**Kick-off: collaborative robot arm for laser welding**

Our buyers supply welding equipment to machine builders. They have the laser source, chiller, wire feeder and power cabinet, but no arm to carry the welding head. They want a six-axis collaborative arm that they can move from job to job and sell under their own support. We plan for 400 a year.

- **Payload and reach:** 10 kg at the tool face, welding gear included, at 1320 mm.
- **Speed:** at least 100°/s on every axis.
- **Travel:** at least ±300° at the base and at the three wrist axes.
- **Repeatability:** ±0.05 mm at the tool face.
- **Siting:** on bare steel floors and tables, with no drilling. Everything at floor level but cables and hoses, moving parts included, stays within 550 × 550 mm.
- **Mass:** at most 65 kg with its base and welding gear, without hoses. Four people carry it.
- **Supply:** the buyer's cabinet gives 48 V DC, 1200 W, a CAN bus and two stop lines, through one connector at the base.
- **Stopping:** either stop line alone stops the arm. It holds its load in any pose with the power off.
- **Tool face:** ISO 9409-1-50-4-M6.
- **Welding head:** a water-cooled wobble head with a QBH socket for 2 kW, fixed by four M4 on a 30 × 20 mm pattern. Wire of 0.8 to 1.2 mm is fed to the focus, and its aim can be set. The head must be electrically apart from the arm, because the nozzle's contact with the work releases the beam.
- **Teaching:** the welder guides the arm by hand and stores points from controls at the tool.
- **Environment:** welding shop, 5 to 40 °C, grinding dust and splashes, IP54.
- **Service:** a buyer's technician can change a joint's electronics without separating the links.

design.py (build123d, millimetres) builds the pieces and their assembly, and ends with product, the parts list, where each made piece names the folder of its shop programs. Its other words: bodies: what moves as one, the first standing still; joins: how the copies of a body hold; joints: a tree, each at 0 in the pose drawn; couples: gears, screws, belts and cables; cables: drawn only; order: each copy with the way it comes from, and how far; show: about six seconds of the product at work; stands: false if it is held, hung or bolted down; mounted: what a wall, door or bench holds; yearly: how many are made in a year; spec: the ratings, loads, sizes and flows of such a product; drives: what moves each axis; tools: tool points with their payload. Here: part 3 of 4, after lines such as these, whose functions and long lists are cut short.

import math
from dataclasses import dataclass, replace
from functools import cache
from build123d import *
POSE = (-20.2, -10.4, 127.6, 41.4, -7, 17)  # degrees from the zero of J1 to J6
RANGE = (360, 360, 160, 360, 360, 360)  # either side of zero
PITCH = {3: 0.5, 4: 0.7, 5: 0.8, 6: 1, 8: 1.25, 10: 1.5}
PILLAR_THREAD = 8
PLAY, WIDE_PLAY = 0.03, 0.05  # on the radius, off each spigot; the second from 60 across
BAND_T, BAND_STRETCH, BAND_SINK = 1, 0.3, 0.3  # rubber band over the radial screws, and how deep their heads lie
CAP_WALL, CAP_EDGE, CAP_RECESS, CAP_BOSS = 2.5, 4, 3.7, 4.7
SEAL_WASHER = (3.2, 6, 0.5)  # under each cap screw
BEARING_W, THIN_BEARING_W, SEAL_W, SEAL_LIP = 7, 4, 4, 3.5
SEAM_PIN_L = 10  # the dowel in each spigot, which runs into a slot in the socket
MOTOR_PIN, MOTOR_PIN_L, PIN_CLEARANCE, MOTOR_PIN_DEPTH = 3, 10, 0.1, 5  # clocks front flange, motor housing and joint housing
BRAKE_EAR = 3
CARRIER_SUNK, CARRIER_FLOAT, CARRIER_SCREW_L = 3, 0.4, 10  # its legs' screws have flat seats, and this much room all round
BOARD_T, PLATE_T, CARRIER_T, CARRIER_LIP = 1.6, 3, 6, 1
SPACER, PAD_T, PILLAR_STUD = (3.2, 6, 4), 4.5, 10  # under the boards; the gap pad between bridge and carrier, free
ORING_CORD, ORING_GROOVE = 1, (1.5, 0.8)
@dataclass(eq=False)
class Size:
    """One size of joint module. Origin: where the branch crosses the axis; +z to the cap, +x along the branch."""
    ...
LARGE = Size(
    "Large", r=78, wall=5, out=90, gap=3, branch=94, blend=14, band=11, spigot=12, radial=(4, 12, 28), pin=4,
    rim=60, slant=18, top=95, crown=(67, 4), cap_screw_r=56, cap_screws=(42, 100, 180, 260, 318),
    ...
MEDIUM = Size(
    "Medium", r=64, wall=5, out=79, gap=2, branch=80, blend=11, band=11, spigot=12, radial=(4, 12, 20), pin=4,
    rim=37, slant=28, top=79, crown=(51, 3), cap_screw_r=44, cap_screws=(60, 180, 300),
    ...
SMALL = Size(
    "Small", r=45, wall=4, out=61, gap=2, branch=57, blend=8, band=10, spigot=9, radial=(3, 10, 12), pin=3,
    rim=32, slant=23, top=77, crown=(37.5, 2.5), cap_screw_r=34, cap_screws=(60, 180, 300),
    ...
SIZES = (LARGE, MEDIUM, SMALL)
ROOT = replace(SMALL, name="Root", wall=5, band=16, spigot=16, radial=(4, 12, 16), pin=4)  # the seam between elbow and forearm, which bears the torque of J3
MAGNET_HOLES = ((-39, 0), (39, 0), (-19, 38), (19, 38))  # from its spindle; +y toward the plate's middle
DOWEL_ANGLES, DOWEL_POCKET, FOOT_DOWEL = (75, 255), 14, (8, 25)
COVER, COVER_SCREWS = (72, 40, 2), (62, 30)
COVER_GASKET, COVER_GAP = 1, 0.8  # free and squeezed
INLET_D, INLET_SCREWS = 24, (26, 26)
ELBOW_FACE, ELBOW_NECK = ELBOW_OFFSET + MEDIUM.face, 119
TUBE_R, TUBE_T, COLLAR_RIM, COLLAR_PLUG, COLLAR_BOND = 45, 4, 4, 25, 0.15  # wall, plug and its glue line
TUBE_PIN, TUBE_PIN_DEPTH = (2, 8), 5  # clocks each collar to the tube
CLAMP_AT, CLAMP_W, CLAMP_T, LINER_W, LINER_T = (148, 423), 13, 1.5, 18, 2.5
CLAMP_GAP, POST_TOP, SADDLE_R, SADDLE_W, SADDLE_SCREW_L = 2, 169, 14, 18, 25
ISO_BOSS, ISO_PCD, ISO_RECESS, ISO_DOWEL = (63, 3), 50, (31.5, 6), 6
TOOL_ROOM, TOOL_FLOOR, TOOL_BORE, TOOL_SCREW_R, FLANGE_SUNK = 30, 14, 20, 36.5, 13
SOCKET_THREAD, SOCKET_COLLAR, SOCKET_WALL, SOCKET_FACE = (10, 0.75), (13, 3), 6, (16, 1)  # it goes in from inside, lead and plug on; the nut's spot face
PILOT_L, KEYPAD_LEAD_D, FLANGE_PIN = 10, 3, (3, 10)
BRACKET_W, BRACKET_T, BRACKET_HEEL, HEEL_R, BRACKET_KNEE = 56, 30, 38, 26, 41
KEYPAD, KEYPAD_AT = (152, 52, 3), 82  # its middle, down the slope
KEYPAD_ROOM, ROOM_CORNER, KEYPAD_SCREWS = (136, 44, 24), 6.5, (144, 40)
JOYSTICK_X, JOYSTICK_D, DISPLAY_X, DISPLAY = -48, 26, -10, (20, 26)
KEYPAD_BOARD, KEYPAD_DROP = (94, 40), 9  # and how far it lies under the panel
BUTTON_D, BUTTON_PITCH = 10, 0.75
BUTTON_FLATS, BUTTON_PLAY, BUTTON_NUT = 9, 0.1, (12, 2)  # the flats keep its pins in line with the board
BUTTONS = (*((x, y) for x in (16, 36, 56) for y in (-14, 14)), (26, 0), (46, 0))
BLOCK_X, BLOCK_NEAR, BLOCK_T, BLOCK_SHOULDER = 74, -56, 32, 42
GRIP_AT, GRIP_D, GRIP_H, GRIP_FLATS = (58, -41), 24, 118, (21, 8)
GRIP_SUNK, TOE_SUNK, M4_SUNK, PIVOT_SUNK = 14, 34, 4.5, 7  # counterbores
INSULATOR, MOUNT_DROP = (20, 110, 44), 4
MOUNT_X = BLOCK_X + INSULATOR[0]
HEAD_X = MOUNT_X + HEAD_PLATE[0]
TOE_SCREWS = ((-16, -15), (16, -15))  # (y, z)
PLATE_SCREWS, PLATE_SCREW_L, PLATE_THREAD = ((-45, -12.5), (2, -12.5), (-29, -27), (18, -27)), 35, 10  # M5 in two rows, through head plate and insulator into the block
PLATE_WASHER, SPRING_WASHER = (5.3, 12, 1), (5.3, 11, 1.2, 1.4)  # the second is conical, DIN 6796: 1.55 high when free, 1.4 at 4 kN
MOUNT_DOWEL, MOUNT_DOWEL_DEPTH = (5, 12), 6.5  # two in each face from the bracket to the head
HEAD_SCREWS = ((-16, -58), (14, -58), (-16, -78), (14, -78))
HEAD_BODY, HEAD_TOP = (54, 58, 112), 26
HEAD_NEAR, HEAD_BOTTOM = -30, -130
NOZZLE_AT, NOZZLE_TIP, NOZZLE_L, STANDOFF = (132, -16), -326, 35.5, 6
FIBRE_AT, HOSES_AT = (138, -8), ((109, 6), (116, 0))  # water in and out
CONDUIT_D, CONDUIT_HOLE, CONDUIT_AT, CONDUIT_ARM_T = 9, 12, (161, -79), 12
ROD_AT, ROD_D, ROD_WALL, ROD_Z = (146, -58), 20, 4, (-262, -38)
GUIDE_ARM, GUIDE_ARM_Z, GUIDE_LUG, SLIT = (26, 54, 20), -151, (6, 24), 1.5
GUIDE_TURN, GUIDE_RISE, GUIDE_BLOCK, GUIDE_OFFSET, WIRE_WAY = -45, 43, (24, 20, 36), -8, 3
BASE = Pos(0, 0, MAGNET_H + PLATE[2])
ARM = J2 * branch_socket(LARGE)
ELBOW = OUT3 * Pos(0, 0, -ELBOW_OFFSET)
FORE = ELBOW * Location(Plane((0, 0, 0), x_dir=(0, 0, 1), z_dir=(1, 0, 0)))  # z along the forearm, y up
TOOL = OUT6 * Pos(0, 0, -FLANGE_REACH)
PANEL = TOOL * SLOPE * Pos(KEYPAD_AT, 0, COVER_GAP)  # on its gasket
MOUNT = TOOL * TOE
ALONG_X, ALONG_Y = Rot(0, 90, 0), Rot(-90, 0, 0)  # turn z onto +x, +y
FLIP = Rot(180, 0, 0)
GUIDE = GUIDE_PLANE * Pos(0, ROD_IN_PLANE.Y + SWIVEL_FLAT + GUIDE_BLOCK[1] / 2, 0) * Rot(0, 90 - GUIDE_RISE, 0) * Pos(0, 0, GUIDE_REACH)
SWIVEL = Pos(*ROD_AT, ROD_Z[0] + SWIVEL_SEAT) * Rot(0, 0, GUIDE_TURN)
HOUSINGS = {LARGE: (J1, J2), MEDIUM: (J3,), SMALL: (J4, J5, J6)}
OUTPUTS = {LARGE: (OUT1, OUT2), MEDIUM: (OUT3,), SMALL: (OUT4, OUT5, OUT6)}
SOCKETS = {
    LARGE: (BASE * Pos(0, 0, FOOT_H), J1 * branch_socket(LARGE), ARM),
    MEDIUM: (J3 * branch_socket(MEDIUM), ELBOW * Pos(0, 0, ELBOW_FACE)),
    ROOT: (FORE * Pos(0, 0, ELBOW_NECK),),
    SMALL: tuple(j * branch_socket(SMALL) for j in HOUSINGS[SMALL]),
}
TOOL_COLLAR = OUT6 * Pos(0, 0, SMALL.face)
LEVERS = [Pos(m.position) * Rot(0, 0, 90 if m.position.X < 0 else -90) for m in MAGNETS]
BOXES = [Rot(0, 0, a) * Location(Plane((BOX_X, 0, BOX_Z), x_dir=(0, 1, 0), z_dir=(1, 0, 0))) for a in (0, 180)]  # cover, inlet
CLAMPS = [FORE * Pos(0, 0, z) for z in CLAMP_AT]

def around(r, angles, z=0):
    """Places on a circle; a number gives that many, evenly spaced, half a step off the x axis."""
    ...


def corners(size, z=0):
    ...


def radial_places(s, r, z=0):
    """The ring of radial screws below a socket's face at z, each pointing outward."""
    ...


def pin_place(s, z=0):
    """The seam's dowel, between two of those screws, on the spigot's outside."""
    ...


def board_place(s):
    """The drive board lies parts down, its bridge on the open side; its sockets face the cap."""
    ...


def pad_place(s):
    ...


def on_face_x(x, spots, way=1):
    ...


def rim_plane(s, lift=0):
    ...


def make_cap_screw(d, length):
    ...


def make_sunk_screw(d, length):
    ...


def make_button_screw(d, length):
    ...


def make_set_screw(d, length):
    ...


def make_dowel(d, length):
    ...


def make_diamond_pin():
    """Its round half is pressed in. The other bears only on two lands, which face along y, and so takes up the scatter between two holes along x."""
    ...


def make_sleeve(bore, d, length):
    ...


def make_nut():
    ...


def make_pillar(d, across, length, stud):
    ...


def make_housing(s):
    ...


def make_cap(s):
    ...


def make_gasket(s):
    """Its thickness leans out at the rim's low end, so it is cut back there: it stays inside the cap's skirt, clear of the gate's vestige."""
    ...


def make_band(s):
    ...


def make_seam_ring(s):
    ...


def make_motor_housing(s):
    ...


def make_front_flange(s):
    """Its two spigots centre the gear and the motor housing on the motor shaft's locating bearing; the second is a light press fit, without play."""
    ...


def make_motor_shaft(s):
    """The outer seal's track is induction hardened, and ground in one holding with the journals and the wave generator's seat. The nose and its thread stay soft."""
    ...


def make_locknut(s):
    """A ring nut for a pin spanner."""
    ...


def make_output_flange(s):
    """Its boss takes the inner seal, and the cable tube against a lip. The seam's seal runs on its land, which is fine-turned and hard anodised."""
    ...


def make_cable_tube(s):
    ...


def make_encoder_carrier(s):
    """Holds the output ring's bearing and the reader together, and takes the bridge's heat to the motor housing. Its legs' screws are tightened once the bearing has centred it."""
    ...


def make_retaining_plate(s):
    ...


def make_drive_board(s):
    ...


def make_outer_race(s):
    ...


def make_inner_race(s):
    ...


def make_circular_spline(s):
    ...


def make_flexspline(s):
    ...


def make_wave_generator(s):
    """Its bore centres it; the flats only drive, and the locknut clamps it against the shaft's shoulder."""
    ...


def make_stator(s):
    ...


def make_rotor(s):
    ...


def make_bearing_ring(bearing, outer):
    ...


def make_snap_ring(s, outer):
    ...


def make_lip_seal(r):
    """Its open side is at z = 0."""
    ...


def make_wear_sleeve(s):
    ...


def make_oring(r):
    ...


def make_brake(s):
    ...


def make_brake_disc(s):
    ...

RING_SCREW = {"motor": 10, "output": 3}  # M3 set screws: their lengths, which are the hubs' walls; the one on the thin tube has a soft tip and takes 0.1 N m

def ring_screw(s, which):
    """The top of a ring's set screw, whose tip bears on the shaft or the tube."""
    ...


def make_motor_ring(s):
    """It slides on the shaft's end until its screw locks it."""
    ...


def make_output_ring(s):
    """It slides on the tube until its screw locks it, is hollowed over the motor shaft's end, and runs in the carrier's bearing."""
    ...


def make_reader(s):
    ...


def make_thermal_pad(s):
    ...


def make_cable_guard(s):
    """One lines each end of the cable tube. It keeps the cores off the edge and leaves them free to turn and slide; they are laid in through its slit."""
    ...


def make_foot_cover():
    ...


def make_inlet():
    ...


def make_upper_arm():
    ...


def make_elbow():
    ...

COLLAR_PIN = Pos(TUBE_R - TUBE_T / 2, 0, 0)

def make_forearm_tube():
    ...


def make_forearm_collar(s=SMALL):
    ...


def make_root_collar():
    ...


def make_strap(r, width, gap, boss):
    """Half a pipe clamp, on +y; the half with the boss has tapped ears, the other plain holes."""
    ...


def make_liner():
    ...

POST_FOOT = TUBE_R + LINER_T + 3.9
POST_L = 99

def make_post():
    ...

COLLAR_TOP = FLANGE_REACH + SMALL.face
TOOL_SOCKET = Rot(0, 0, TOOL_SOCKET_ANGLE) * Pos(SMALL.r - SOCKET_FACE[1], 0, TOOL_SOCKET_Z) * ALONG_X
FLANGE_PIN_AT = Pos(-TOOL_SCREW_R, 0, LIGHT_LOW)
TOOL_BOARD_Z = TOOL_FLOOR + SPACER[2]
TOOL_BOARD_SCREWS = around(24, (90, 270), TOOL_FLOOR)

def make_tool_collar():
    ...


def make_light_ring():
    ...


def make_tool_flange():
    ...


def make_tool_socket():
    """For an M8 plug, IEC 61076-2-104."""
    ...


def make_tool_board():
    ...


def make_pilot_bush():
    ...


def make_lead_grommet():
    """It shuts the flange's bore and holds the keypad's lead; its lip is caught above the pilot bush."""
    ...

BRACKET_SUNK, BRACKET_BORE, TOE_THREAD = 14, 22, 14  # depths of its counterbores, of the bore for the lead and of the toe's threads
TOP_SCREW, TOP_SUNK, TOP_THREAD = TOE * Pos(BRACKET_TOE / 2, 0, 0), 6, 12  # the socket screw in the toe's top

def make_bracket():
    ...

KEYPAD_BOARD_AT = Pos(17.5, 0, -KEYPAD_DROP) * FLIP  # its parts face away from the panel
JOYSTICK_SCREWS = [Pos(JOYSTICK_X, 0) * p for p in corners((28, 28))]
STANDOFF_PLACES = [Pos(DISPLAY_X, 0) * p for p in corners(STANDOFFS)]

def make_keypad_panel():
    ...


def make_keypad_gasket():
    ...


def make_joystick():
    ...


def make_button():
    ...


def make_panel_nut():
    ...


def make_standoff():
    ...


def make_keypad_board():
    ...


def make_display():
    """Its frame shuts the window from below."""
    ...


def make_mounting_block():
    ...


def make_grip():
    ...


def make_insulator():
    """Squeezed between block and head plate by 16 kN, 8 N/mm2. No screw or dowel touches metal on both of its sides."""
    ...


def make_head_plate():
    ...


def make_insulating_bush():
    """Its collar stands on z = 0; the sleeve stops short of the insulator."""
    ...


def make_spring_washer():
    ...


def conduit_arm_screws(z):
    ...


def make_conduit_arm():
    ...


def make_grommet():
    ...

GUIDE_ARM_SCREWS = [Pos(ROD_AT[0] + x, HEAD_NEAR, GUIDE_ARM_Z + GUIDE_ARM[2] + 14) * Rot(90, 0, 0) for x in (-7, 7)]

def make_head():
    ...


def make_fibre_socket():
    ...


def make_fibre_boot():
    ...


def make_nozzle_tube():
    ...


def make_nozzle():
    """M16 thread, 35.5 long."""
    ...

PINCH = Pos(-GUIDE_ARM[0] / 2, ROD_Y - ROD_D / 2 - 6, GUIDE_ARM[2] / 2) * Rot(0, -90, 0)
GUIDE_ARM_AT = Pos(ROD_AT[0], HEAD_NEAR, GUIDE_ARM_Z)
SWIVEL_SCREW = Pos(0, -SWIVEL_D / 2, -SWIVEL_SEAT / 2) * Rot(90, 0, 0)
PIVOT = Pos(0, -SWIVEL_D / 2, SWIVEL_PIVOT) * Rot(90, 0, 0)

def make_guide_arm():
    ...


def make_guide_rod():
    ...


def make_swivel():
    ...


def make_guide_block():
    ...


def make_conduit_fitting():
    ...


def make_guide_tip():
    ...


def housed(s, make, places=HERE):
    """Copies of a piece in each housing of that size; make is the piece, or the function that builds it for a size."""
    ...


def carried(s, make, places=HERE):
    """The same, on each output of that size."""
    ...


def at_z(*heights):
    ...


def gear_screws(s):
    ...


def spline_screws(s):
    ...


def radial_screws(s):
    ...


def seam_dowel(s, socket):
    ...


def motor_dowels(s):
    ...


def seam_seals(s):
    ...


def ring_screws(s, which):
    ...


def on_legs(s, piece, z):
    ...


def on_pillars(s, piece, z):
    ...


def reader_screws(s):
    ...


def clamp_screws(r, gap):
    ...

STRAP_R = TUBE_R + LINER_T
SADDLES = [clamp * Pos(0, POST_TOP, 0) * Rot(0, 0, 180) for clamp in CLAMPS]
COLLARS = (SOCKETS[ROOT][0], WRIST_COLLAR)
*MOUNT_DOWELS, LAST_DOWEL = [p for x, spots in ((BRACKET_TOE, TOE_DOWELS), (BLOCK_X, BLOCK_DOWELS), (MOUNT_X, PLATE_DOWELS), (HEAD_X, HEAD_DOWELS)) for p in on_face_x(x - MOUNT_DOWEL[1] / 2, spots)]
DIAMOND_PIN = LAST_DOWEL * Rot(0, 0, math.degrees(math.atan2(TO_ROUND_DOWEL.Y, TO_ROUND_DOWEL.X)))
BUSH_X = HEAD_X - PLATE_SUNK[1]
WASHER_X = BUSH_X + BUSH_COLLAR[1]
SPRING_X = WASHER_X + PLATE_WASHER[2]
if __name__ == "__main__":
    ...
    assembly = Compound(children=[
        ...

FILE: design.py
        BASE * BOXES[0] * Pos(0, 0, COVER_GAP) * make_foot_cover(),  # Foot cover-1
        BASE * BOXES[1] * make_inlet(),  # Base connector-1
        *[BASE * box * p * make_button_screw(3, 8) for box, size, z in zip(BOXES, (COVER_SCREWS, INLET_SCREWS), (COVER_GAP + COVER[2], 2)) for p in corners(size, z)],  # Foot screw
        ARM * make_upper_arm(),  # Upper arm-1
        ELBOW * make_elbow(),  # Elbow-1
        FORE * Pos(0, 0, ELBOW_NECK + COLLAR_RIM) * make_forearm_tube(),  # Forearm tube-1
        COLLARS[0] * make_root_collar(),  # Root collar-1
        COLLARS[1] * make_forearm_collar(),  # Forearm collar-1
        *[collar * COLLAR_PIN * make_dowel(*TUBE_PIN) for collar in COLLARS],  # Collar pin
        *radial_screws(ROOT),  # Root radial screw
        *[seam_dowel(ROOT, socket) for socket in SOCKETS[ROOT]],  # Root seam dowel
        *[socket * make_band(ROOT) for socket in SOCKETS[ROOT]],  # Root band
        *housed(LARGE, make_housing),  # Large housing
        *housed(LARGE, make_cap),  # Large cap
        *housed(LARGE, make_gasket, [rim_plane(LARGE).location]),  # Large gasket
        *housed(LARGE, make_sleeve(*SEAL_WASHER), around(LARGE.cap_screw_r, LARGE.cap_screws, LARGE.top - CAP_RECESS)),  # Large cap washer
        *housed(LARGE, make_button_screw(3, 8), around(LARGE.cap_screw_r, LARGE.cap_screws, LARGE.top - CAP_RECESS + SEAL_WASHER[2])),  # Large cap screw
        *housed(LARGE, make_motor_housing),  # Large motor housing
        *housed(LARGE, make_stator),  # Large stator
        *housed(LARGE, make_rotor),  # Large rotor
        *housed(LARGE, make_motor_shaft),  # Large motor shaft
        *housed(LARGE, make_wear_sleeve),  # Large wear sleeve
        *housed(LARGE, make_bearing_ring(LARGE.bearing, outer=True), at_z(LARGE.bearing_z)),  # Large bearing outer
        *housed(LARGE, make_bearing_ring(LARGE.bearing, outer=False), at_z(LARGE.bearing_z)),  # Large bearing inner
        *housed(LARGE, make_bearing_ring(LARGE.rear_bearing, outer=True), at_z(LARGE.wall_z)),  # Large rear bearing outer
        *housed(LARGE, make_bearing_ring(LARGE.rear_bearing, outer=False), at_z(LARGE.wall_z)),  # Large rear bearing inner
        *housed(LARGE, make_front_flange),  # Large front flange
        *housed(LARGE, make_snap_ring(LARGE, outer=True)),  # Large bore snap ring
        *housed(LARGE, make_snap_ring(LARGE, outer=False)),  # Large shaft snap ring
        *motor_dowels(LARGE),  # Large motor dowel
        *housed(LARGE, make_lip_seal(LARGE.rotor_seat), at_z(LARGE.seal_z)),  # Large shaft seal
        *housed(LARGE, make_oring(LARGE.oring_r), at_z(LARGE.gear_z + ORING_GROOVE[1] / 2)),  # Large O-ring
        *housed(LARGE, make_flexspline),  # Large flexspline
        *housed(LARGE, make_outer_race),  # Large outer race
        *housed(LARGE, make_wave_generator),  # Large wave generator
        *housed(LARGE, make_locknut),  # Large locknut
        *gear_screws(LARGE),  # Large gear screw
        *carried(LARGE, make_inner_race),  # Large inner race
        *carried(LARGE, make_circular_spline),  # Large circular spline
        *carried(LARGE, make_output_flange),  # Large output flange
        *carried(LARGE, make_oring(LARGE.spline_oring_r), at_z(LARGE.spline_z - ORING_GROOVE[1] / 2)),  # Large output O-ring
        *spline_screws(LARGE),  # Large spline screw
        *carried(LARGE, make_cable_tube),  # Large cable tube
        *carried(LARGE, make_lip_seal(LARGE.nose_r), [Pos(0, 0, LARGE.hub_z) * FLIP]),  # Large inner seal
        *carried(LARGE, make_cable_guard, [Pos(0, 0, LARGE.face - LARGE.spigot) * FLIP]),  # Large output cable guard
        *seam_seals(LARGE),  # Large seam seal
        *carried(LARGE, make_seam_ring),  # Large seam ring
        *housed(LARGE, make_brake),  # Large brake
        *housed(LARGE, make_brake_disc),  # Large brake disc
        *housed(LARGE, make_motor_ring),  # Large motor encoder ring
        *ring_screws(LARGE, "motor"),  # Large motor ring screw
        *housed(LARGE, make_output_ring),  # Large output encoder ring
        *ring_screws(LARGE, "output"),  # Large output ring screw
        *on_legs(LARGE, make_pillar(*LARGE.legs), LARGE.brake_z + BRAKE_EAR),  # Large lower pillar
        *housed(LARGE, make_encoder_carrier, at_z(LARGE.carrier_z)),  # Large encoder carrier
        *on_legs(LARGE, make_button_screw(LARGE.legs[0], CARRIER_SCREW_L), LARGE.carrier_top - CARRIER_SUNK),  # Large carrier screw
        *housed(LARGE, make_bearing_ring(LARGE.tube_bearing, outer=True), at_z(LARGE.tube_bearing_z)),  # Large tube bearing outer
        *housed(LARGE, make_bearing_ring(LARGE.tube_bearing, outer=False), at_z(LARGE.tube_bearing_z)),  # Large tube bearing inner
        *housed(LARGE, make_reader, at_z(LARGE.reader_z)),  # Large encoder reader
        *housed(LARGE, make_button_screw(3, 6), reader_screws(LARGE)),  # Large reader screw
        *housed(LARGE, make_thermal_pad, [pad_place(LARGE)]),  # Large thermal pad
        *on_pillars(LARGE, make_sleeve(*SPACER), LARGE.carrier_top),  # Large board spacer
        *housed(LARGE, make_drive_board, [board_place(LARGE)]),  # Large drive board
        *housed(LARGE, make_cable_guard, at_z(LARGE.board_top)),  # Large cable guard
        *on_pillars(LARGE, make_pillar(3, 5.5, LARGE.pillar_l, PILLAR_STUD), LARGE.board_top),  # Large upper pillar
        *housed(LARGE, make_retaining_plate, at_z(LARGE.plate_z)),  # Large retaining plate
        *on_pillars(LARGE, make_button_screw(3, 8), LARGE.plate_z + PLATE_T),  # Large plate screw
        *radial_screws(LARGE),  # Large radial screw
        *[seam_dowel(LARGE, socket) for socket in SOCKETS[LARGE]],  # Large seam dowel
        *[socket * make_band(LARGE) for socket in SOCKETS[LARGE]],  # Large band
        *housed(MEDIUM, make_housing),  # Medium housing
        *housed(MEDIUM, make_cap),  # Medium cap
        *housed(MEDIUM, make_gasket, [rim_plane(MEDIUM).location]),  # Medium gasket
        *housed(MEDIUM, make_sleeve(*SEAL_WASHER), around(MEDIUM.cap_screw_r, MEDIUM.cap_screws, MEDIUM.top - CAP_RECESS)),  # Medium cap washer
        *housed(MEDIUM, make_button_screw(3, 8), around(MEDIUM.cap_screw_r, MEDIUM.cap_screws, MEDIUM.top - CAP_RECESS + SEAL_WASHER[2])),  # Medium cap screw
        *housed(MEDIUM, make_motor_housing),  # Medium motor housing
        *housed(MEDIUM, make_stator),  # Medium stator
        *housed(MEDIUM, make_rotor),  # Medium rotor
        *housed(MEDIUM, make_motor_shaft),  # Medium motor shaft
        *housed(MEDIUM, make_wear_sleeve),  # Medium wear sleeve
        *housed(MEDIUM, make_bearing_ring(MEDIUM.bearing, outer=True), at_z(MEDIUM.bearing_z)),  # Medium bearing outer
        *housed(MEDIUM, make_bearing_ring(MEDIUM.bearing, outer=False), at_z(MEDIUM.bearing_z)),  # Medium bearing inner
        *housed(MEDIUM, make_bearing_ring(MEDIUM.rear_bearing, outer=True), at_z(MEDIUM.wall_z)),  # Medium rear bearing outer
        *housed(MEDIUM, make_bearing_ring(MEDIUM.rear_bearing, outer=False), at_z(MEDIUM.wall_z)),  # Medium rear bearing inner
        *housed(MEDIUM, make_front_flange),  # Medium front flange
        *housed(MEDIUM, make_snap_ring(MEDIUM, outer=True)),  # Medium bore snap ring
        *housed(MEDIUM, make_snap_ring(MEDIUM, outer=False)),  # Medium shaft snap ring
        *motor_dowels(MEDIUM),  # Medium motor dowel
        *housed(MEDIUM, make_lip_seal(MEDIUM.rotor_seat), at_z(MEDIUM.seal_z)),  # Medium shaft seal

        *housed(MEDIUM, make_oring(MEDIUM.oring_r), at_z(MEDIUM.gear_z + ORING_GROOVE[1] / 2)),  # Medium O-ring
        *housed(MEDIUM, make_flexspline),  # Medium flexspline
        *housed(MEDIUM, make_outer_race),  # Medium outer race
        *housed(MEDIUM, make_wave_generator),  # Medium wave generator
        *housed(MEDIUM, make_locknut),  # Medium locknut
        *gear_screws(MEDIUM),  # Medium gear screw
        *carried(MEDIUM, make_inner_race),  # Medium inner race
        *carried(MEDIUM, make_circular_spline),  # Medium circular spline
        *carried(MEDIUM, make_output_flange),  # Medium output flange
        *carried(MEDIUM, make_oring(MEDIUM.spline_oring_r), at_z(MEDIUM.spline_z - ORING_GROOVE[1] / 2)),  # Medium output O-ring
        *spline_screws(MEDIUM),  # Medium spline screw
        *carried(MEDIUM, make_cable_tube),  # Medium cable tube
        *carried(MEDIUM, make_lip_seal(MEDIUM.nose_r), [Pos(0, 0, MEDIUM.hub_z) * FLIP]),  # Medium inner seal
        *carried(MEDIUM, make_cable_guard, [Pos(0, 0, MEDIUM.face - MEDIUM.spigot) * FLIP]),  # Medium output cable guard
        *seam_seals(MEDIUM),  # Medium seam seal
        *carried(MEDIUM, make_seam_ring),  # Medium seam ring
        *housed(MEDIUM, make_brake),  # Medium brake
        *housed(MEDIUM, make_brake_disc),  # Medium brake disc
        *housed(MEDIUM, make_motor_ring),  # Medium motor encoder ring
        *ring_screws(MEDIUM, "motor"),  # Medium motor ring screw
        *housed(MEDIUM, make_output_ring),  # Medium output encoder ring
        *ring_screws(MEDIUM, "output"),  # Medium output ring screw
        *on_legs(MEDIUM, make_pillar(*MEDIUM.legs), MEDIUM.brake_z + BRAKE_EAR),  # Medium lower pillar
        *housed(MEDIUM, make_encoder_carrier, at_z(MEDIUM.carrier_z)),  # Medium encoder carrier
        *on_legs(MEDIUM, make_button_screw(MEDIUM.legs[0], CARRIER_SCREW_L), MEDIUM.carrier_top - CARRIER_SUNK),  # Medium carrier screw
        *housed(MEDIUM, make_bearing_ring(MEDIUM.tube_bearing, outer=True), at_z(MEDIUM.tube_bearing_z)),  # Medium tube bearing outer
        *housed(MEDIUM, make_bearing_ring(MEDIUM.tube_bearing, outer=False), at_z(MEDIUM.tube_bearing_z)),  # Medium tube bearing inner
        *housed(MEDIUM, make_reader, at_z(MEDIUM.reader_z)),  # Medium encoder reader
        *housed(MEDIUM, make_button_screw(3, 6), reader_screws(MEDIUM)),  # Medium reader screw
        *housed(MEDIUM, make_thermal_pad, [pad_place(MEDIUM)]),  # Medium thermal pad
        *on_pillars(MEDIUM, make_sleeve(*SPACER), MEDIUM.carrier_top),  # Medium board spacer
        *housed(MEDIUM, make_drive_board, [board_place(MEDIUM)]),  # Medium drive board
        *housed(MEDIUM, make_cable_guard, at_z(MEDIUM.board_top)),  # Medium cable guard
        *on_pillars(MEDIUM, make_pillar(3, 5.5, MEDIUM.pillar_l, PILLAR_STUD), MEDIUM.board_top),  # Medium upper pillar
        *housed(MEDIUM, make_retaining_plate, at_z(MEDIUM.plate_z)),  # Medium retaining plate
        *on_pillars(MEDIUM, make_button_screw(3, 8), MEDIUM.plate_z + PLATE_T),  # Medium plate screw
        *radial_screws(MEDIUM),  # Medium radial screw
        *[seam_dowel(MEDIUM, socket) for socket in SOCKETS[MEDIUM]],  # Medium seam dowel
        *[socket * make_band(MEDIUM) for socket in SOCKETS[MEDIUM]],  # Medium band
        *housed(SMALL, make_housing),  # Small housing
        *housed(SMALL, make_cap),  # Small cap
        *housed(SMALL, make_gasket, [rim_plane(SMALL).location]),  # Small gasket
        *housed(SMALL, make_sleeve(*SEAL_WASHER), around(SMALL.cap_screw_r, SMALL.cap_screws, SMALL.top - CAP_RECESS)),  # Small cap washer
        *housed(SMALL, make_button_screw(3, 8), around(SMALL.cap_screw_r, SMALL.cap_screws, SMALL.top - CAP_RECESS + SEAL_WASHER[2])),  # Small cap screw
        *housed(SMALL, make_motor_housing),  # Small motor housing
        *housed(SMALL, make_stator),  # Small stator
        *housed(SMALL, make_rotor),  # Small rotor
        *housed(SMALL, make_motor_shaft),  # Small motor shaft
        *housed(SMALL, make_wear_sleeve),  # Small wear sleeve
        *housed(SMALL, make_bearing_ring(SMALL.bearing, outer=True), at_z(SMALL.bearing_z)),  # Small bearing outer
        *housed(SMALL, make_bearing_ring(SMALL.bearing, outer=False), at_z(SMALL.bearing_z)),  # Small bearing inner
        *housed(SMALL, make_bearing_ring(SMALL.rear_bearing, outer=True), at_z(SMALL.wall_z)),  # Small rear bearing outer
        *housed(SMALL, make_bearing_ring(SMALL.rear_bearing, outer=False), at_z(SMALL.wall_z)),  # Small rear bearing inner
        *housed(SMALL, make_front_flange),  # Small front flange
        *housed(SMALL, make_snap_ring(SMALL, outer=True)),  # Small bore snap ring
        *housed(SMALL, make_snap_ring(SMALL, outer=False)),  # Small shaft snap ring
        *motor_dowels(SMALL),  # Small motor dowel
        *housed(SMALL, make_lip_seal(SMALL.rotor_seat), at_z(SMALL.seal_z)),  # Small shaft seal
        *housed(SMALL, make_oring(SMALL.oring_r), at_z(SMALL.gear_z + ORING_GROOVE[1] / 2)),  # Small O-ring
        *housed(SMALL, make_flexspline),  # Small flexspline
        *housed(SMALL, make_outer_race),  # Small outer race
        *housed(SMALL, make_wave_generator),  # Small wave generator
        *housed(SMALL, make_locknut),  # Small locknut
        *gear_screws(SMALL),  # Small gear screw
        *carried(SMALL, make_inner_race),  # Small inner race
        *carried(SMALL, make_circular_spline),  # Small circular spline
        *carried(SMALL, make_output_flange),  # Small output flange
        *carried(SMALL, make_oring(SMALL.spline_oring_r), at_z(SMALL.spline_z - ORING_GROOVE[1] / 2)),  # Small output O-ring
        *spline_screws(SMALL),  # Small spline screw
        *carried(SMALL, make_cable_tube),  # Small cable tube
        *carried(SMALL, make_lip_seal(SMALL.nose_r), [Pos(0, 0, SMALL.hub_z) * FLIP]),  # Small inner seal
        *carried(SMALL, make_cable_guard, [Pos(0, 0, SMALL.face - SMALL.spigot) * FLIP]),  # Small output cable guard
        *seam_seals(SMALL),  # Small seam seal
        *carried(SMALL, make_seam_ring),  # Small seam ring
        *housed(SMALL, make_brake),  # Small brake
        *housed(SMALL, make_brake_disc),  # Small brake disc
        *housed(SMALL, make_motor_ring),  # Small motor encoder ring
        *ring_screws(SMALL, "motor"),  # Small motor ring screw
        *housed(SMALL, make_output_ring),  # Small output encoder ring
        *ring_screws(SMALL, "output"),  # Small output ring screw
        *on_legs(SMALL, make_pillar(*SMALL.legs), SMALL.brake_z + BRAKE_EAR),  # Small lower pillar
        *housed(SMALL, make_encoder_carrier, at_z(SMALL.carrier_z)),  # Small encoder carrier
        *on_legs(SMALL, make_button_screw(SMALL.legs[0], CARRIER_SCREW_L), SMALL.carrier_top - CARRIER_SUNK),  # Small carrier screw
        *housed(SMALL, make_bearing_ring(SMALL.tube_bearing, outer=True), at_z(SMALL.tube_bearing_z)),  # Small tube bearing outer
        *housed(SMALL, make_bearing_ring(SMALL.tube_bearing, outer=False), at_z(SMALL.tube_bearing_z)),  # Small tube bearing inner
        *housed(SMALL, make_reader, at_z(SMALL.reader_z)),  # Small encoder reader
        *housed(SMALL, make_button_screw(3, 6), reader_screws(SMALL)),  # Small reader screw
        *housed(SMALL, make_thermal_pad, [pad_place(SMALL)]),  # Small thermal pad
        *on_pillars(SMALL, make_sleeve(*SPACER), SMALL.carrier_top),  # Small board spacer
        *housed(SMALL, make_drive_board, [board_place(SMALL)]),  # Small drive board
        *housed(SMALL, make_cable_guard, at_z(SMALL.board_top)),  # Small cable guard
        *on_pillars(SMALL, make_pillar(3, 5.5, SMALL.pillar_l, PILLAR_STUD), SMALL.board_top),  # Small upper pillar
        *housed(SMALL, make_retaining_plate, at_z(SMALL.plate_z)),  # Small retaining plate
        *on_pillars(SMALL, make_button_screw(3, 8), SMALL.plate_z + PLATE_T),  # Small plate screw
        *radial_screws(SMALL),  # Small radial screw
        *[seam_dowel(SMALL, socket) for socket in SOCKETS[SMALL]],  # Small seam dowel
        *[socket * make_band(SMALL) for socket in SOCKETS[SMALL]],  # Small band
        TOOL * make_tool_collar(),  # Tool collar-1
        *[TOOL * p * make_sunk_screw(3, 10) for p in radial_places(SMALL, SMALL.r - BAND_SINK, COLLAR_TOP)],  # Collar screw
        seam_dowel(SMALL, TOOL_COLLAR),  # Collar dowel-1
        TOOL * FLANGE_PIN_AT * Pos(0, 0, -FLANGE_PIN[1] / 2) * make_dowel(*FLANGE_PIN),  # Flange dowel-1
        TOOL * make_light_ring(),  # Light ring-1
        TOOL * make_tool_flange(),  # Tool flange-1
        *[TOOL * p * FLIP * make_cap_screw(3, 30) for p in around(TOOL_SCREW_R, 6, ISO_BOSS[1] + FLANGE_SUNK)],  # Flange screw
        TOOL * TOOL_SOCKET * make_tool_socket(),  # Tool socket-1
        TOOL * TOOL_SOCKET * FLIP * make_panel_nut(),  # Tool socket nut-1
        *[TOOL * p * make_sleeve(*SPACER) for p in TOOL_BOARD_SCREWS],  # Tool board spacer
        TOOL * Pos(0, 0, TOOL_BOARD_Z) * make_tool_board(),  # Tool board-1
        *[TOOL * p * Pos(0, 0, SPACER[2] + BOARD_T) * make_button_screw(3, 10) for p in TOOL_BOARD_SCREWS],  # Tool board screw
        TOOL * make_pilot_bush(),  # Pilot bush-1
        TOOL * make_lead_grommet(),  # Lead grommet-1
        TOOL * Pos(ISO_PCD / 2, 0, -6) * make_dowel(ISO_DOWEL, 12),  # Tool dowel-1
        TOOL * make_bracket(),  # Bracket-1
        *[TOOL * p * FLIP * make_cap_screw(6, 22) for p in around(ISO_PCD / 2, 4, BRACKET_SUNK - BRACKET_T)],  # Bracket screw
        TOOL * TOP_SCREW * Pos(0, 0, -TOP_SUNK) * make_cap_screw(6, 10),  # Toe screw-1
        PANEL * Pos(0, 0, -COVER_GAP) * make_keypad_gasket(),  # Keypad gasket-1
        PANEL * make_keypad_panel(),  # Keypad panel-1
        *[PANEL * p * Pos(0, 0, -KEYPAD_DROP) * piece for piece in [make_standoff()] for p in STANDOFF_PLACES],  # Keypad standoff
        *[PANEL * p * Pos(0, 0, -KEYPAD_DROP - BOARD_T) * FLIP * make_button_screw(3, 6) for p in STANDOFF_PLACES],  # Keypad board screw
        PANEL * KEYPAD_BOARD_AT * make_keypad_board(),  # Keypad board-1
        PANEL * Pos(DISPLAY_X, 0) * make_display(),  # Display-1
        PANEL * Pos(JOYSTICK_X, 0, KEYPAD[2]) * make_joystick(),  # Joystick-1
        *[PANEL * Pos(*at, KEYPAD[2]) * piece for piece in [make_button()] for at in BUTTONS],  # Button
        *[PANEL * Pos(*at) * piece for piece in [make_panel_nut()] for at in BUTTONS],  # Button nut
        *[PANEL * p * Pos(0, 0, KEYPAD[2] + 4) * make_button_screw(3, 8) for p in JOYSTICK_SCREWS],  # Joystick screw
        *[PANEL * p * make_button_screw(3, 10) for p in corners(KEYPAD_SCREWS, KEYPAD[2])],  # Panel screw
        MOUNT * make_mounting_block(),  # Mounting block-1
        *[MOUNT * p * make_cap_screw(6, 30) for p in on_face_x(BLOCK_X - TOE_SUNK, TOE_SCREWS)],  # Block screw
        MOUNT * Pos(*GRIP_AT) * make_grip(),  # Grip-1
        MOUNT * Pos(*GRIP_AT, GRIP_SUNK - BLOCK_T) * FLIP * make_cap_screw(6, 30),  # Grip screw-1
        *[MOUNT * p * make_dowel(*MOUNT_DOWEL) for p in MOUNT_DOWELS],  # Mount dowel
        MOUNT * DIAMOND_PIN * make_diamond_pin(),  # Diamond pin-1
        MOUNT * make_insulator(),  # Insulator-1
        MOUNT * make_head_plate(),  # Head plate-1
        *[MOUNT * p * make_insulating_bush() for p in on_face_x(BUSH_X, PLATE_SCREWS)],  # Insulating bush
        *[MOUNT * p * make_sleeve(*PLATE_WASHER) for p in on_face_x(WASHER_X, PLATE_SCREWS)],  # Head plate washer
        *[MOUNT * p * make_spring_washer() for p in on_face_x(SPRING_X, PLATE_SCREWS)],  # Spring washer
        *[MOUNT * p * make_button_screw(5, PLATE_SCREW_L) for p in on_face_x(SPRING_X + SPRING_WASHER[3], PLATE_SCREWS)],  # Head plate screw
        MOUNT * make_head(),  # Laser head-1
        *[MOUNT * p * make_cap_screw(4, 12) for p in on_face_x(MOUNT_X + M4_SUNK, HEAD_SCREWS, -1)],  # Head screw
        MOUNT * Pos(*FIBRE_AT, HEAD_TOP) * make_fibre_socket(),  # Fibre socket-1
        MOUNT * Pos(*FIBRE_AT, HEAD_TOP + 46) * make_fibre_boot(),  # Fibre boot-1
        MOUNT * Pos(*NOZZLE_AT, HEAD_BOTTOM) * make_nozzle_tube(),  # Nozzle tube-1
        MOUNT * Pos(*NOZZLE_AT, NOZZLE_TIP) * make_nozzle(),  # Nozzle-1
        MOUNT * Pos(0, 0, -MOUNT_DROP) * make_conduit_arm(),  # Conduit arm-1
        MOUNT * Pos(*CONDUIT_AT, -MOUNT_DROP) * make_grommet(),  # Conduit grommet-1
        *[MOUNT * p * make_cap_screw(4, 16) for p in conduit_arm_screws(CONDUIT_ARM_T - MOUNT_DROP - M4_SUNK)],  # Conduit arm screw
        MOUNT * GUIDE_ARM_AT * make_guide_arm(),  # Guide arm-1
        *[MOUNT * p * Pos(0, 0, GUIDE_LUG[0]) * make_cap_screw(4, 12) for p in GUIDE_ARM_SCREWS],  # Guide arm screw
        MOUNT * GUIDE_ARM_AT * PINCH * Pos(0, 0, -M4_SUNK) * make_cap_screw(4, 20),  # Pinch screw-1
        MOUNT * Pos(*ROD_AT, ROD_Z[0]) * make_guide_rod(),  # Guide rod-1
        MOUNT * SWIVEL * make_swivel(),  # Swivel-1
        MOUNT * SWIVEL * SWIVEL_SCREW * Pos(0, 0, 1 - PLAY) * make_set_screw(4, 5),  # Swivel screw-1
        MOUNT * SWIVEL * PIVOT * Pos(0, 0, -PIVOT_SUNK) * make_cap_screw(5, 30),  # Pivot screw-1
        MOUNT * GUIDE * make_guide_block(),  # Guide block-1
        MOUNT * GUIDE * Pos(0, 0, GUIDE_BLOCK[2] / 2) * make_conduit_fitting(),  # Conduit fitting-1
        MOUNT * GUIDE * Pos(0, 0, -GUIDE_BLOCK[2] / 2) * make_guide_tip(),  # Guide tip-1
        *[clamp * piece for piece in [make_liner()] for clamp in CLAMPS],  # Clamp liner
        *[clamp * make_strap(STRAP_R, CLAMP_W, CLAMP_GAP, True) for clamp in CLAMPS],  # Clamp top
        *[clamp * Rot(0, 0, 180) * make_strap(STRAP_R, CLAMP_W, CLAMP_GAP, False) for clamp in CLAMPS],  # Clamp bottom
        *[clamp * ALONG_Y * Pos(0, 0, POST_FOOT + POST_L) * piece for piece in [make_post()] for clamp in CLAMPS],  # Post
        *[clamp * ALONG_Y * Pos(0, 0, STRAP_R + 12.6) * piece for piece in [make_nut()] for clamp in CLAMPS],  # Post nut
        *[saddle * make_strap(SADDLE_R, SADDLE_W, 0, True) for saddle in SADDLES],  # Saddle
        *[saddle * Rot(0, 0, 180) * make_strap(SADDLE_R, SADDLE_W, 0, False) for saddle in SADDLES],  # Saddle top
        *[clamp * p * make_cap_screw(6, 16) for clamp in CLAMPS for p in clamp_screws(STRAP_R, CLAMP_GAP)],  # Clamp screw
        *[saddle * p * make_cap_screw(6, SADDLE_SCREW_L) for saddle in SADDLES for p in clamp_screws(SADDLE_R, 0)],  # Saddle screw
    ])


# ---------------------------------------------------------------- product
def point(frame, x=0, y=0, z=0):
    return [round(v, 3) for v in (frame * Pos(x, y, z)).position]


def way(frame, x=0, y=0, z=1):
    return [round(v, 6) for v in ((frame * Pos(x, y, z)).position - frame.position).normalized()]


def numbered(name, count, first=1):
    return [f"{name}-{first + k}" for k in range(count)]


def made(name, material, finish, **more):
    return {name: {"folder": name.lower().replace(" ", "_"), "material": material, "finish": finish, **more}}


def bought(name, what, finish="blackened steel", material=None, grams=None, threads=None, **more):
    given = {"bought": what, "finish": finish, "material": material, "grams": grams, "threads": threads, **more}
    return {name: {key: value for key, value in given.items() if value}}


def thread(male, d, place, start, end, pitch=None):
    return {"male": male, "d": d, "pitch": pitch or PITCH[d], "from": point(place, z=start), "to": point(place, z=end)}


def put(copies, frame, travel, x=0, y=0, z=1):
    return {"put": [copies] if isinstance(copies, str) else copies, "from": way(frame, x, y, z), "travel": travel}


def group(name, first, *steps):
    return {"group": name, "steps": [{"put": [first] if isinstance(first, str) else first}, *steps]}


@dataclass
class Module:
    """One of the six joints: which copy of its size it is, and the links that carry its housing and its output."""

    name: str
    size: Size
    number: int
    fixed: str
    output: str
    speed: int

    def __post_init__(m):
        m.at, m.out, m.rotor = HOUSINGS[m.size][m.number], OUTPUTS[m.size][m.number], f"{m.name} rotor"

    def __call__(m, *parts):
        """The names of this module's copies of those pieces."""
        s = m.size
        counts = {"cap screw": len(s.cap_screws), "cap washer": len(s.cap_screws), "gear screw": s.gear_screws[2], "spline screw": s.spline_screws[2],
                  **dict.fromkeys(("lower pillar", "carrier screw", "reader screw", "board spacer", "upper pillar", "plate screw"), 3)}
        return [c for part in parts for n in [counts.get(part, 1)] for c in numbered(f"{s.name} {part}", n, n * m.number + 1)]


LINKS = ("base", "shoulder", "upper arm", "forearm", "wrist 1", "wrist 2", "tool")
MODULES = (Module("J1", LARGE, 0, "shoulder", "base", 120), Module("J2", LARGE, 1, "upper arm", "shoulder", 120), Module("J3", MEDIUM, 0, "upper arm", "forearm", 150),
           Module("J4", SMALL, 0, "forearm", "wrist 1", 180), Module("J5", SMALL, 1, "wrist 1", "wrist 2", 180), Module("J6", SMALL, 2, "wrist 2", "tool", 180))
# N m at the joint. Rated: the lower of motor x ratio x efficiency (287, 145, 44) and the gear's highest mean torque (281, 140, 51). Peak: the gear's repeated peak.
TORQUE = {LARGE: (280, 459), MEDIUM: (140, 204), SMALL: (44, 70)}
FIXED = ("housing", "cap", "gasket", "cap washer", "cap screw", "motor housing", "motor dowel", "stator", "bearing outer", "rear bearing outer", "bore snap ring", "front flange", "shaft seal", "O-ring", "flexspline",
         "outer race", "gear screw", "seam seal", "brake", "lower pillar", "encoder carrier", "carrier screw", "tube bearing outer", "encoder reader", "reader screw", "thermal pad", "board spacer", "drive board",
         "cable guard", "upper pillar", "retaining plate", "plate screw")
SPINNING = ("rotor", "motor shaft", "wear sleeve", "bearing inner", "rear bearing inner", "shaft snap ring", "wave generator", "locknut", "brake disc", "motor encoder ring", "motor ring screw")
TURNING = ("inner race", "circular spline", "output flange", "output O-ring", "inner seal", "spline screw", "cable tube", "output cable guard", "seam ring", "output encoder ring",
           "output ring screw", "tube bearing inner")
GEAR = ("flexspline", "outer race", "inner race", "circular spline", "wave generator")
ALLOY, CASTING, GREY, SILVER, BLACK = "aluminium 6061-T6", "aluminium A356", "#35383c paint", "aluminium", "black plastic"


def seam_pieces(s):
    return {**made(f"{s.name} band", "rubber EPDM", "#2a2c2f rubber"), **bought(f"{s.name} radial screw", "ISO10642 M{}x{}".format(*s.radial), "steel"),
            **bought(f"{s.name} seam dowel", f"ISO2338 {s.pin}x{SEAM_PIN_L}", "steel")}


def pillar(name, d, length, stud):
    return bought(name, f"aluminium hexagon pillar M{d} x {length}, male and female", SILVER, ALLOY,
                  threads=[thread(True, d, Location(), 0, -stud), thread(False, d, Location(), length, length - PILLAR_THREAD)])


def module_pieces(s):
    n, g, here = s.name, s.grams, Location()
    gear = f"strain wave reducer, hat type with crossed-roller bearing, size {s.gear}, {s.ratio}:1"
    motor = f"frameless brushless motor {2 * s.stator_r:g} x {s.stack} mm, 48 V {s.watts} W"
    brake = f"spring-applied disc brake 48 V 8 W, {s.brake_nm} N m"
    # C3 clearance, since both rings of the locating bearing are pressed
    ball = lambda name, bore, outside, width: f"ball bearing {name}-{'2RS C3' if width == BEARING_W else 'ZZ'}, {2 * bore:g} x {2 * outside:g} x {width}"
    bearing, rear_bearing, tube_bearing = ball(*s.bearing), ball(*s.rear_bearing), ball(*s.tube_bearing)
    d, _, count, r = s.spline_screws
    seal = lambda r: f"lip seal {2 * r:g} x {2 * (r + SEAL_LIP):g} x {SEAL_W}"
    guard = f"slit open grommet for a hole of {2 * s.opening_r:g}"
    hub = lambda which: [thread(False, 3, ring_screw(s, which), 0, -RING_SCREW[which])]
    return {
        **made(f"{n} housing", CASTING, GREY), **made(f"{n} cap", "PC-ABS", "white plastic"), **made(f"{n} gasket", "foam", "#2a2c2f rubber"),
        **made(f"{n} motor housing", ALLOY, SILVER), **made(f"{n} front flange", ALLOY, SILVER), **made(f"{n} output flange", ALLOY, SILVER),
        **made(f"{n} motor shaft", "alloy steel 42CrMo4", "blackened steel", threads=[thread(True, 2 * s.end_r, here, s.thread_z, s.spline_z, s.nut[0])]),
        **made(f"{n} cable tube", ALLOY, SILVER), **made(f"{n} seam ring", "acetal (POM)", "white plastic"), **made(f"{n} encoder carrier", ALLOY, SILVER),
        **made(f"{n} retaining plate", "aluminium 5052-H32", SILVER), **made(f"{n} drive board", "FR4", "green"),
        **bought(f"{n} flexspline", gear, "steel", "steel", g["flexspline"]), **bought(f"{n} wave generator", gear, "steel", "steel", g["generator"]),
        **bought(f"{n} outer race", gear, "steel", "steel", g["outer"]), **bought(f"{n} inner race", gear, "steel", "steel", g["inner"]),
        **bought(f"{n} circular spline", gear, "blackened steel", "steel", g["spline"], [thread(False, d, p, 0, s.spline_l) for p in around(r, count, s.spline_z)]),
        **bought(f"{n} stator", motor, "copper", "steel", g["stator"]), **bought(f"{n} rotor", motor, "blackened steel", "steel", g["rotor"]),
        **bought(f"{n} brake", brake, "zinc steel", "steel", g["brake"]), **bought(f"{n} brake disc", brake, "#5a4632 plastic", "steel", g["disc"]),
        **bought(f"{n} bearing outer", bearing, "steel"), **bought(f"{n} bearing inner", bearing, "steel"),
        **bought(f"{n} rear bearing outer", rear_bearing, "steel"), **bought(f"{n} rear bearing inner", rear_bearing, "steel"),
        **made(f"{n} locknut", "steel C45", "blackened steel", threads=[thread(False, 2 * s.end_r, here, s.spline_z - s.nut[1], s.spline_z, s.nut[0])]),
        **bought(f"{n} tube bearing outer", tube_bearing, "steel"), **bought(f"{n} tube bearing inner", tube_bearing, "steel"),
        **bought(f"{n} bore snap ring", f"snap ring for a bore of {2 * s.bearing_r:g}", material="spring steel", flexible=True),
        **bought(f"{n} shaft snap ring", f"snap ring for a shaft of {2 * s.shaft_r:g}", material="spring steel", flexible=True),
        **bought(f"{n} shaft seal", seal(s.rotor_seat), "black rubber", "rubber NBR"), **bought(f"{n} inner seal", seal(s.nose_r), "black rubber", "rubber NBR"),
        **bought(f"{n} wear sleeve", f"hardened thin-wall wear sleeve for a shaft of {2 * s.nose_r:g}", "stainless steel", "stainless steel 420"),
        **bought(f"{n} seam seal", f"springless double-lip seal {2 * s.land_r:g} x {2 * s.mouth_r:g} x {SEAL_W}, PTFE-faced lips", "black rubber", "rubber NBR"),
        **bought(f"{n} O-ring", f"ORING {2 * s.oring_r - ORING_CORD:g}x{ORING_CORD}", "black rubber", "rubber NBR"),
        **bought(f"{n} output O-ring", f"ORING {2 * s.spline_oring_r - ORING_CORD:g}x{ORING_CORD}", "black rubber", "rubber NBR"),
        **bought(f"{n} cable guard", guard, "black rubber", "rubber NBR"), **bought(f"{n} output cable guard", guard, "black rubber", "rubber NBR"),
        **bought(f"{n} motor encoder ring", "magnetic code ring on a hub, incremental", BLACK, ALLOY, threads=hub("motor")),
        **bought(f"{n} output encoder ring", "magnetic code ring on a hub, absolute, 20 bit", BLACK, ALLOY, threads=hub("output")),
        **bought(f"{n} motor ring screw", f"ISO4026 M3x{RING_SCREW['motor']}"),
        **bought(f"{n} output ring screw", f"set screw M3 x {RING_SCREW['output']} with a nylon tip", material="steel", threads=[thread(True, 3, here, 0, -RING_SCREW["output"])]),
        **bought(f"{n} encoder reader", "two-track encoder read head, 5 V", "green plastic", "FR4"), **bought(f"{n} reader screw", "ISO7380 M3x6", "stainless steel"),
        **pillar(f"{n} lower pillar", s.legs[0], *s.legs[2:]), **pillar(f"{n} upper pillar", 3, s.pillar_l, PILLAR_STUD),
        **bought(f"{n} carrier screw", f"ISO7380 M{s.legs[0]}x{CARRIER_SCREW_L}", "steel"), **bought(f"{n} motor dowel", f"ISO2338 {MOTOR_PIN}x{MOTOR_PIN_L}", "steel"),
        **bought(f"{n} thermal pad", "self-adhesive thermal gap pad {} x {} x {}, 5 W/mK".format(*s.pad, PAD_T), "#8fb4d8 rubber", "silicone"),
        **bought(f"{n} board spacer", "aluminium spacer {} x {} x {}".format(*SPACER), SILVER, ALLOY),
        **bought(f"{n} gear screw", "ISO4762 M{}x{}".format(*s.gear_screws)), **bought(f"{n} spline screw", "ISO4762 M{}x{}".format(*s.spline_screws)),
        **bought(f"{n} cap washer", "nylon sealing washer {} x {} x {}".format(*SEAL_WASHER), "white plastic", "PA6"),
        **bought(f"{n} cap screw", "ISO7380 M3x8", "stainless steel"), **bought(f"{n} plate screw", "ISO7380 M3x8", "stainless steel"),
    }


def strap_threads(r, gap):
    return [thread(False, 6, Pos(x * (r + CLAMP_T + 8), 0, 0) * ALONG_Y, gap, gap + 3) for x in (-1, 1)] + [thread(False, 8, ALONG_Y, r + 2.6, r + 12.6)]


MAGNET_UNIT, HEAD_UNIT = "switchable magnet with latching lever, 350 kg", "wobble welding head, motor 24 V 15 W, water cooled, QBH socket for a 2 kW beam"
SCREWS = {"Magnet screw": "ISO4762 M6x16", "Foot bolt": "ISO4762 M10x30", "Flange screw": "ISO4762 M3x30", "Bracket screw": "ISO4762 M6x22", "Block screw": "ISO4762 M6x30",
          "Grip screw": "ISO4762 M6x30", "Head plate screw": f"ISO7380 M5x{PLATE_SCREW_L}", "Head screw": "ISO4762 M4x12",
          "Conduit arm screw": "ISO4762 M4x16", "Guide arm screw": "ISO4762 M4x12", "Pinch screw": "ISO4762 M4x20", "Pivot screw": "ISO4762 M5x30", "Swivel screw": "ISO4026 M4x5",
          "Toe screw": "ISO4762 M6x10"}
BRIGHT = {"Foot screw": "ISO7380 M3x8", "Collar screw": "ISO10642 M3x10", "Tool board screw": "ISO7380 M3x10", "Joystick screw": "ISO7380 M3x8", "Panel screw": "ISO7380 M3x10",
          "Clamp screw": "ISO4762 M6x16", "Saddle screw": f"ISO4762 M6x{SADDLE_SCREW_L}", "Post": f"ROD M8x{POST_L}", "Post nut": "ISO4032 M8", "Foot dowel": "ISO2338 {}x{}".format(*FOOT_DOWEL), "Tool dowel": f"ISO2338 {ISO_DOWEL}x12",
          "Collar pin": "ISO2338 {}x{}".format(*TUBE_PIN), "Collar dowel": f"ISO2338 {SMALL.pin}x{SEAM_PIN_L}", "Flange dowel": "ISO2338 {}x{}".format(*FLANGE_PIN),
          "Mount dowel": "ISO2338 {}x{}".format(*MOUNT_DOWEL), "Keypad standoff": f"STANDOFF M3x{KEYPAD[2] + KEYPAD_DROP}", "Keypad board screw": "ISO7380 M3x6"}
pieces = {
    **made("Base plate", ALLOY, SILVER), **made("Foot", CASTING, GREY), **made("Foot cover", "aluminium 5052-H32", GREY), **made("Foot gasket", "rubber EPDM", "black rubber"),
    **made("Upper arm", CASTING, GREY), **made("Elbow", CASTING, GREY), **made("Forearm tube", ALLOY, GREY), **made("Forearm collar", ALLOY, "black anodised aluminium"),
    **made("Root collar", ALLOY, "black anodised aluminium"), **made("Keypad panel", "stainless steel 304", "stainless steel"), **made("Keypad gasket", "rubber EPDM", "black rubber"), **made("Insulator", "acetal (POM)", "#eeeadb plastic"),
    **{k: v for name in ("Tool collar", "Tool flange", "Pilot bush", "Bracket", "Mounting block", "Grip", "Head plate", "Conduit arm", "Guide arm", "Guide rod", "Swivel", "Guide block")
       for k, v in made(name, ALLOY, SILVER).items()},
    **{k: v for s in SIZES for k, v in module_pieces(s).items()}, **{k: v for s in SOCKETS for k, v in seam_pieces(s).items()},
    **{name: {"bought": what, "finish": "blackened steel"} for name, what in SCREWS.items()},
    **{name: {"bought": what, "finish": "stainless steel"} for name, what in BRIGHT.items()},
    **bought("Magnet", MAGNET_UNIT, "#b9a56a paint", "steel", 2100), **bought("Magnet lever", MAGNET_UNIT, "black paint", "steel", 230),
    **bought("Magnet cap", MAGNET_UNIT, "#c8202a paint", ALLOY, 300, [thread(False, 6, Pos(*hole), 0, -12) for hole in MAGNET_HOLES]),
    **bought("Base connector", "round flange connector with seal and plug, crimp contacts, 48 V 40 A, two stop lines and bus", "chrome", "zinc", 70),
    **bought("Light ring", "LED light ring 24 V 2 W", "#f2f0ea plastic", "PC"),
    **bought("Tool socket", "rear-mounted panel socket for M8 plugs, 8 pins, with lead", "chrome", "brass C360", threads=[thread(True, SOCKET_THREAD[0], Location(), 3, -SOCKET_WALL, SOCKET_THREAD[1])]),
    **made("Tool board", "FR4", "green"), **made("Keypad board", "FR4", "green"),
    **bought("Tool board spacer", "nylon spacer {} x {} x {}".format(*SPACER), "white plastic", "PA6"),
    **bought("Display", "OLED display module on a pin header, 3.3 V, I2C", "#1c2430 plastic", "PC", 8),
    **bought("Joystick", "three-axis Hall joystick, 3.3 V", BLACK, "PA6", 70),
    **bought("Button", "metal push button with board pins, 10 mm", "stainless steel", "stainless steel 304", 6, [thread(True, BUTTON_D, Location(), 0, -8, BUTTON_PITCH)]),
    **{k: v for name, (d, pitch) in (("Button nut", (BUTTON_D, BUTTON_PITCH)), ("Tool socket nut", SOCKET_THREAD))
       for k, v in bought(name, f"panel nut M{d} x {pitch}", "chrome", "brass C360", threads=[thread(False, d, Location(), 0, -BUTTON_NUT[1], pitch)]).items()},
    **bought("Insulating bush", "glass-epoxy insulating bush with collar, for M5", "#b9c48a plastic", "FR4"),
    **bought("Head plate washer", "washer {} x {} x {}".format(*PLATE_WASHER), "stainless steel", "stainless steel 304"),
    **bought("Diamond pin", "diamond locating pin {} x {}, with a round shank to press in".format(*MOUNT_DOWEL), "stainless steel", "stainless steel 420"),

    **bought("Spring washer", "conical spring washer DIN 6796 for M5", material="spring steel"),
    **bought("Laser head", HEAD_UNIT, SILVER, ALLOY, 1000, [thread(False, 4, p, 0, -9) for p in on_face_x(HEAD_X, HEAD_SCREWS, -1) + GUIDE_ARM_SCREWS]),
    **bought("Fibre socket", HEAD_UNIT, "stainless steel", "stainless steel 304", 190), **bought("Fibre boot", HEAD_UNIT, BLACK, "PA6"),
    **bought("Nozzle tube", HEAD_UNIT, "stainless steel", "stainless steel 304"), **bought("Nozzle", HEAD_UNIT, "copper", "copper"),
    **bought("Conduit fitting", "wire conduit end fitting M6", "brass", "brass C360", threads=[thread(True, 6, Location(), 0, -6)]),
    **bought("Guide tip", "wire guide tip M6 for 0.8 to 1.2 mm wire", "copper", "copper", threads=[thread(True, 6, Location(), 0, 6)]),
    **bought("Conduit grommet", "rubber grommet 9 x 12", "black rubber", "rubber NBR"), **bought("Lead grommet", "slit rubber grommet 3 x 20", "black rubber", "rubber NBR"),
    **bought("Clamp liner", "pipe clamp lining band", "black rubber", "rubber EPDM"),
    **bought("Clamp top", "pipe clamp 90, half with M8 boss", "stainless steel", "stainless steel 304", threads=strap_threads(STRAP_R, CLAMP_GAP)),
    **bought("Clamp bottom", "pipe clamp 90, plain half", "stainless steel", "stainless steel 304"),
    **bought("Saddle", "pipe clamp 28, half with M8 boss", "stainless steel", "stainless steel 304", threads=strap_threads(SADDLE_R, 0)),
    **bought("Saddle top", "pipe clamp 28, plain half", "stainless steel", "stainless steel 304"),
}

# each ring of radial screws: size, which socket of that size, the piece that has the spigot, and its link
SEAMS = ((LARGE, 0, "Large output flange-1", "base"), (LARGE, 1, "Large output flange-2", "shoulder"), (LARGE, 2, "Upper arm-1", "upper arm"), (MEDIUM, 0, "Upper arm-1", "upper arm"),
         (MEDIUM, 1, "Medium output flange-1", "forearm"), (ROOT, 0, "Root collar-1", "forearm"), (SMALL, 0, "Forearm collar-1", "forearm"), (SMALL, 1, "Small output flange-1", "wrist 1"),
         (SMALL, 2, "Small output flange-2", "wrist 2"))
# each seam's dowel, the piece that it is pressed into, and its place
SEAM_DOWELS = [(f"{s.name} seam dowel-{k + 1}", spigot, SOCKETS[s][k] * pin_place(s)) for s, k, spigot, _ in SEAMS] + [("Collar dowel-1", "Small output flange-3", TOOL_COLLAR * pin_place(SMALL))]


def seam_screws(s, k):
    return numbered(f"{s.name} radial screw", s.radial[2], k * s.radial[2] + 1)


def several(**counts):
    return [copy for name, count in counts.items() for copy in numbered(name.replace("_", " "), count)]


bodies = {link: [] for link in LINKS}
bodies["upper arm"] += ["Upper arm-1"]
bodies["forearm"] += several(Elbow=1, Forearm_tube=1, Root_collar=1, Forearm_collar=1, Collar_pin=2, Clamp_liner=2, Clamp_top=2, Clamp_bottom=2, Post=2, Post_nut=2, Saddle=2, Saddle_top=2, Clamp_screw=4, Saddle_screw=4)
bodies["tool"] += several(
    Tool_collar=1, Collar_screw=SMALL.radial[2], Light_ring=1, Tool_flange=1, Flange_screw=6, Tool_socket=1, Tool_socket_nut=1, Tool_board=1, Tool_board_spacer=2, Tool_board_screw=2, Pilot_bush=1, Lead_grommet=1, Tool_dowel=1,
    Bracket=1, Bracket_screw=4, Keypad_gasket=1, Keypad_panel=1, Keypad_board=1, Display=1, Joystick=1, Button=len(BUTTONS), Joystick_screw=4, Panel_screw=4, Mounting_block=1, Block_screw=2, Grip=1, Grip_screw=1,
    Insulator=1, Head_plate=1, Insulating_bush=4, Head_plate_washer=4, Spring_washer=4, Head_plate_screw=4, Laser_head=1, Head_screw=4, Fibre_socket=1, Fibre_boot=1, Nozzle_tube=1, Nozzle=1, Conduit_arm=1,
    Conduit_grommet=1, Conduit_arm_screw=2, Guide_arm=1, Guide_arm_screw=2, Pinch_screw=1, Guide_rod=1, Swivel=1, Swivel_screw=1, Pivot_screw=1, Guide_block=1, Conduit_fitting=1, Guide_tip=1,
    Collar_dowel=1, Flange_dowel=1, Toe_screw=1, Keypad_standoff=4, Keypad_board_screw=4, Button_nut=len(BUTTONS), Mount_dowel=len(MOUNT_DOWELS), Diamond_pin=1)
joins = [["Root collar-1", "Forearm tube-1", "glue"], ["Forearm collar-1", "Forearm tube-1", "glue"], ["Collar pin-1", "Root collar-1", "press"], ["Collar pin-2", "Forearm collar-1", "press"],
         ["Tool dowel-1", "Bracket-1", "press"], ["Flange dowel-1", "Tool flange-1", "press"], *[[dowel, spigot, "press"] for dowel, spigot, _ in SEAM_DOWELS],
         *[[dowel, seat, "press"] for dowel, seat in zip(several(Mount_dowel=len(MOUNT_DOWELS), Diamond_pin=1), ["Bracket-1"] * 2 + ["Mounting block-1"] * 2 + ["Head plate-1"] * 4)],
         *[[standoff, "Keypad panel-1", "press"] for standoff in several(Keypad_standoff=4)],
         ["Guide rod-1", "Guide arm-1", "clamp"], ["Conduit grommet-1", "Conduit arm-1", "press"], ["Lead grommet-1", "Pilot bush-1", "press"],
         *[[dowel, "Base plate-1", "press"] for dowel in several(Foot_dowel=2)],
         *[[button, "Keypad board-1", "solder"] for button in several(Button=len(BUTTONS), Display=1)],
         *[[f"Clamp liner-{k}", other, "clamp"] for k in (1, 2) for other in ("Forearm tube-1", f"Clamp top-{k}")]]
joints, couples, drives = [], [], []
for s, k, _, link in SEAMS:
    bodies[link] += [*seam_screws(s, k), f"{s.name} seam dowel-{k + 1}", f"{s.name} band-{k + 1}"]
for m, parent, child, angle, limit in zip(MODULES, LINKS, LINKS[1:], POSE, RANGE):
    bodies[m.fixed] += m(*FIXED)
    bodies[m.output] += m(*TURNING)
    bodies[m.rotor] = m(*SPINNING)
    joins += [[*m(a, b), how] for a, b, how in (
        ("stator", "motor housing", "glue"), ("rotor", "motor shaft", "glue"), ("gasket", "housing", "glue"), ("thermal pad", "encoder carrier", "glue"), ("motor dowel", "motor housing", "press"),
        ("cable tube", "output flange", "press"), ("shaft seal", "front flange", "press"), ("inner seal", "output flange", "press"), ("tube bearing outer", "encoder carrier", "press"),
        ("bearing outer", "front flange", "press"), ("bearing inner", "motor shaft", "press"), ("rear bearing inner", "motor shaft", "press"), ("seam seal", "housing", "press"),
        ("front flange", "motor housing", "press"), ("wear sleeve", "motor shaft", "press"), ("cable guard", "drive board", "press"), ("output cable guard", "cable tube", "press"))]
    axis = {"at": point(m.at), "axis": way(m.at)}
    span = [round(-limit - angle, 1), round(limit - angle, 1)]  # the controller keeps the links off each other and off the base
    joints += [{"name": m.name, "type": "hinge", "on": parent, "moves": child, **axis, "range": span}, {"name": m.rotor, "type": "hinge", "on": m.fixed, "moves": m.rotor, **axis}]
    # with the flexspline fixed and the circular spline turning, the gear's ratio is one more than its name
    couples += [{"follows": m.rotor, "drive": m.name, "ratio": (m.size.ratio + 1) * (1 if m.output == child else -1), "between": m("wave generator", "circular spline" if m.output == child else "flexspline"), "unit": True}]
    drives += [{"joint": m.name, "by": m("stator", "rotor"), "rated": TORQUE[m.size][0], "peak": TORQUE[m.size][1], "speed": m.speed, "brake": True}]
for k, lever in enumerate(LEVERS, 1):
    bodies[f"magnet lever {k}"] = [f"Magnet lever-{k}"]
    joints += [{"name": f"magnet {k}", "type": "hinge", "on": "base", "moves": f"magnet lever {k}", "at": point(lever), "axis": [0, 0, 1], "range": [0, 180],
                "holds_by": [f"Magnet cap-{k}", f"Magnet lever-{k}"]}]


# ---------------------------------------------------------------- order of assembly
# Threadlocker goes on the locknuts, the posts and every screw but those of the caps and the wire guide's settings; the gears are greased before their output flanges go on.
# Each stator goes in with its plug on, plug first through the slot. Both code rings are drawn up against a gauge that lies on the three legs, and locked there:
#   the reading gap then depends on gauge and reader alone, within 0.2.
# The diamond pin is pressed in by a fork that holds its lands square to the line to the head's round dowel.
# Silicone sealant goes round the joystick, the buttons and the display, into the standoffs' open ends and round the keypad's lead in its bore;
#   on the tool flange's joint face, under its screws' heads and into the light ring's slot; and on the tool collar's upper face, into its dowel's slot and over its screws.
# The plugs go into the drive boards from the open cap end once the links are joined, before the retaining plates and the caps.
#   The tool board's go in while the flange hangs on its service loops, 60 mm off the collar.
def dowel_steps(*spigots):
    return [put(dowel, place, 15) for dowel, spigot, place in SEAM_DOWELS if spigot in spigots]
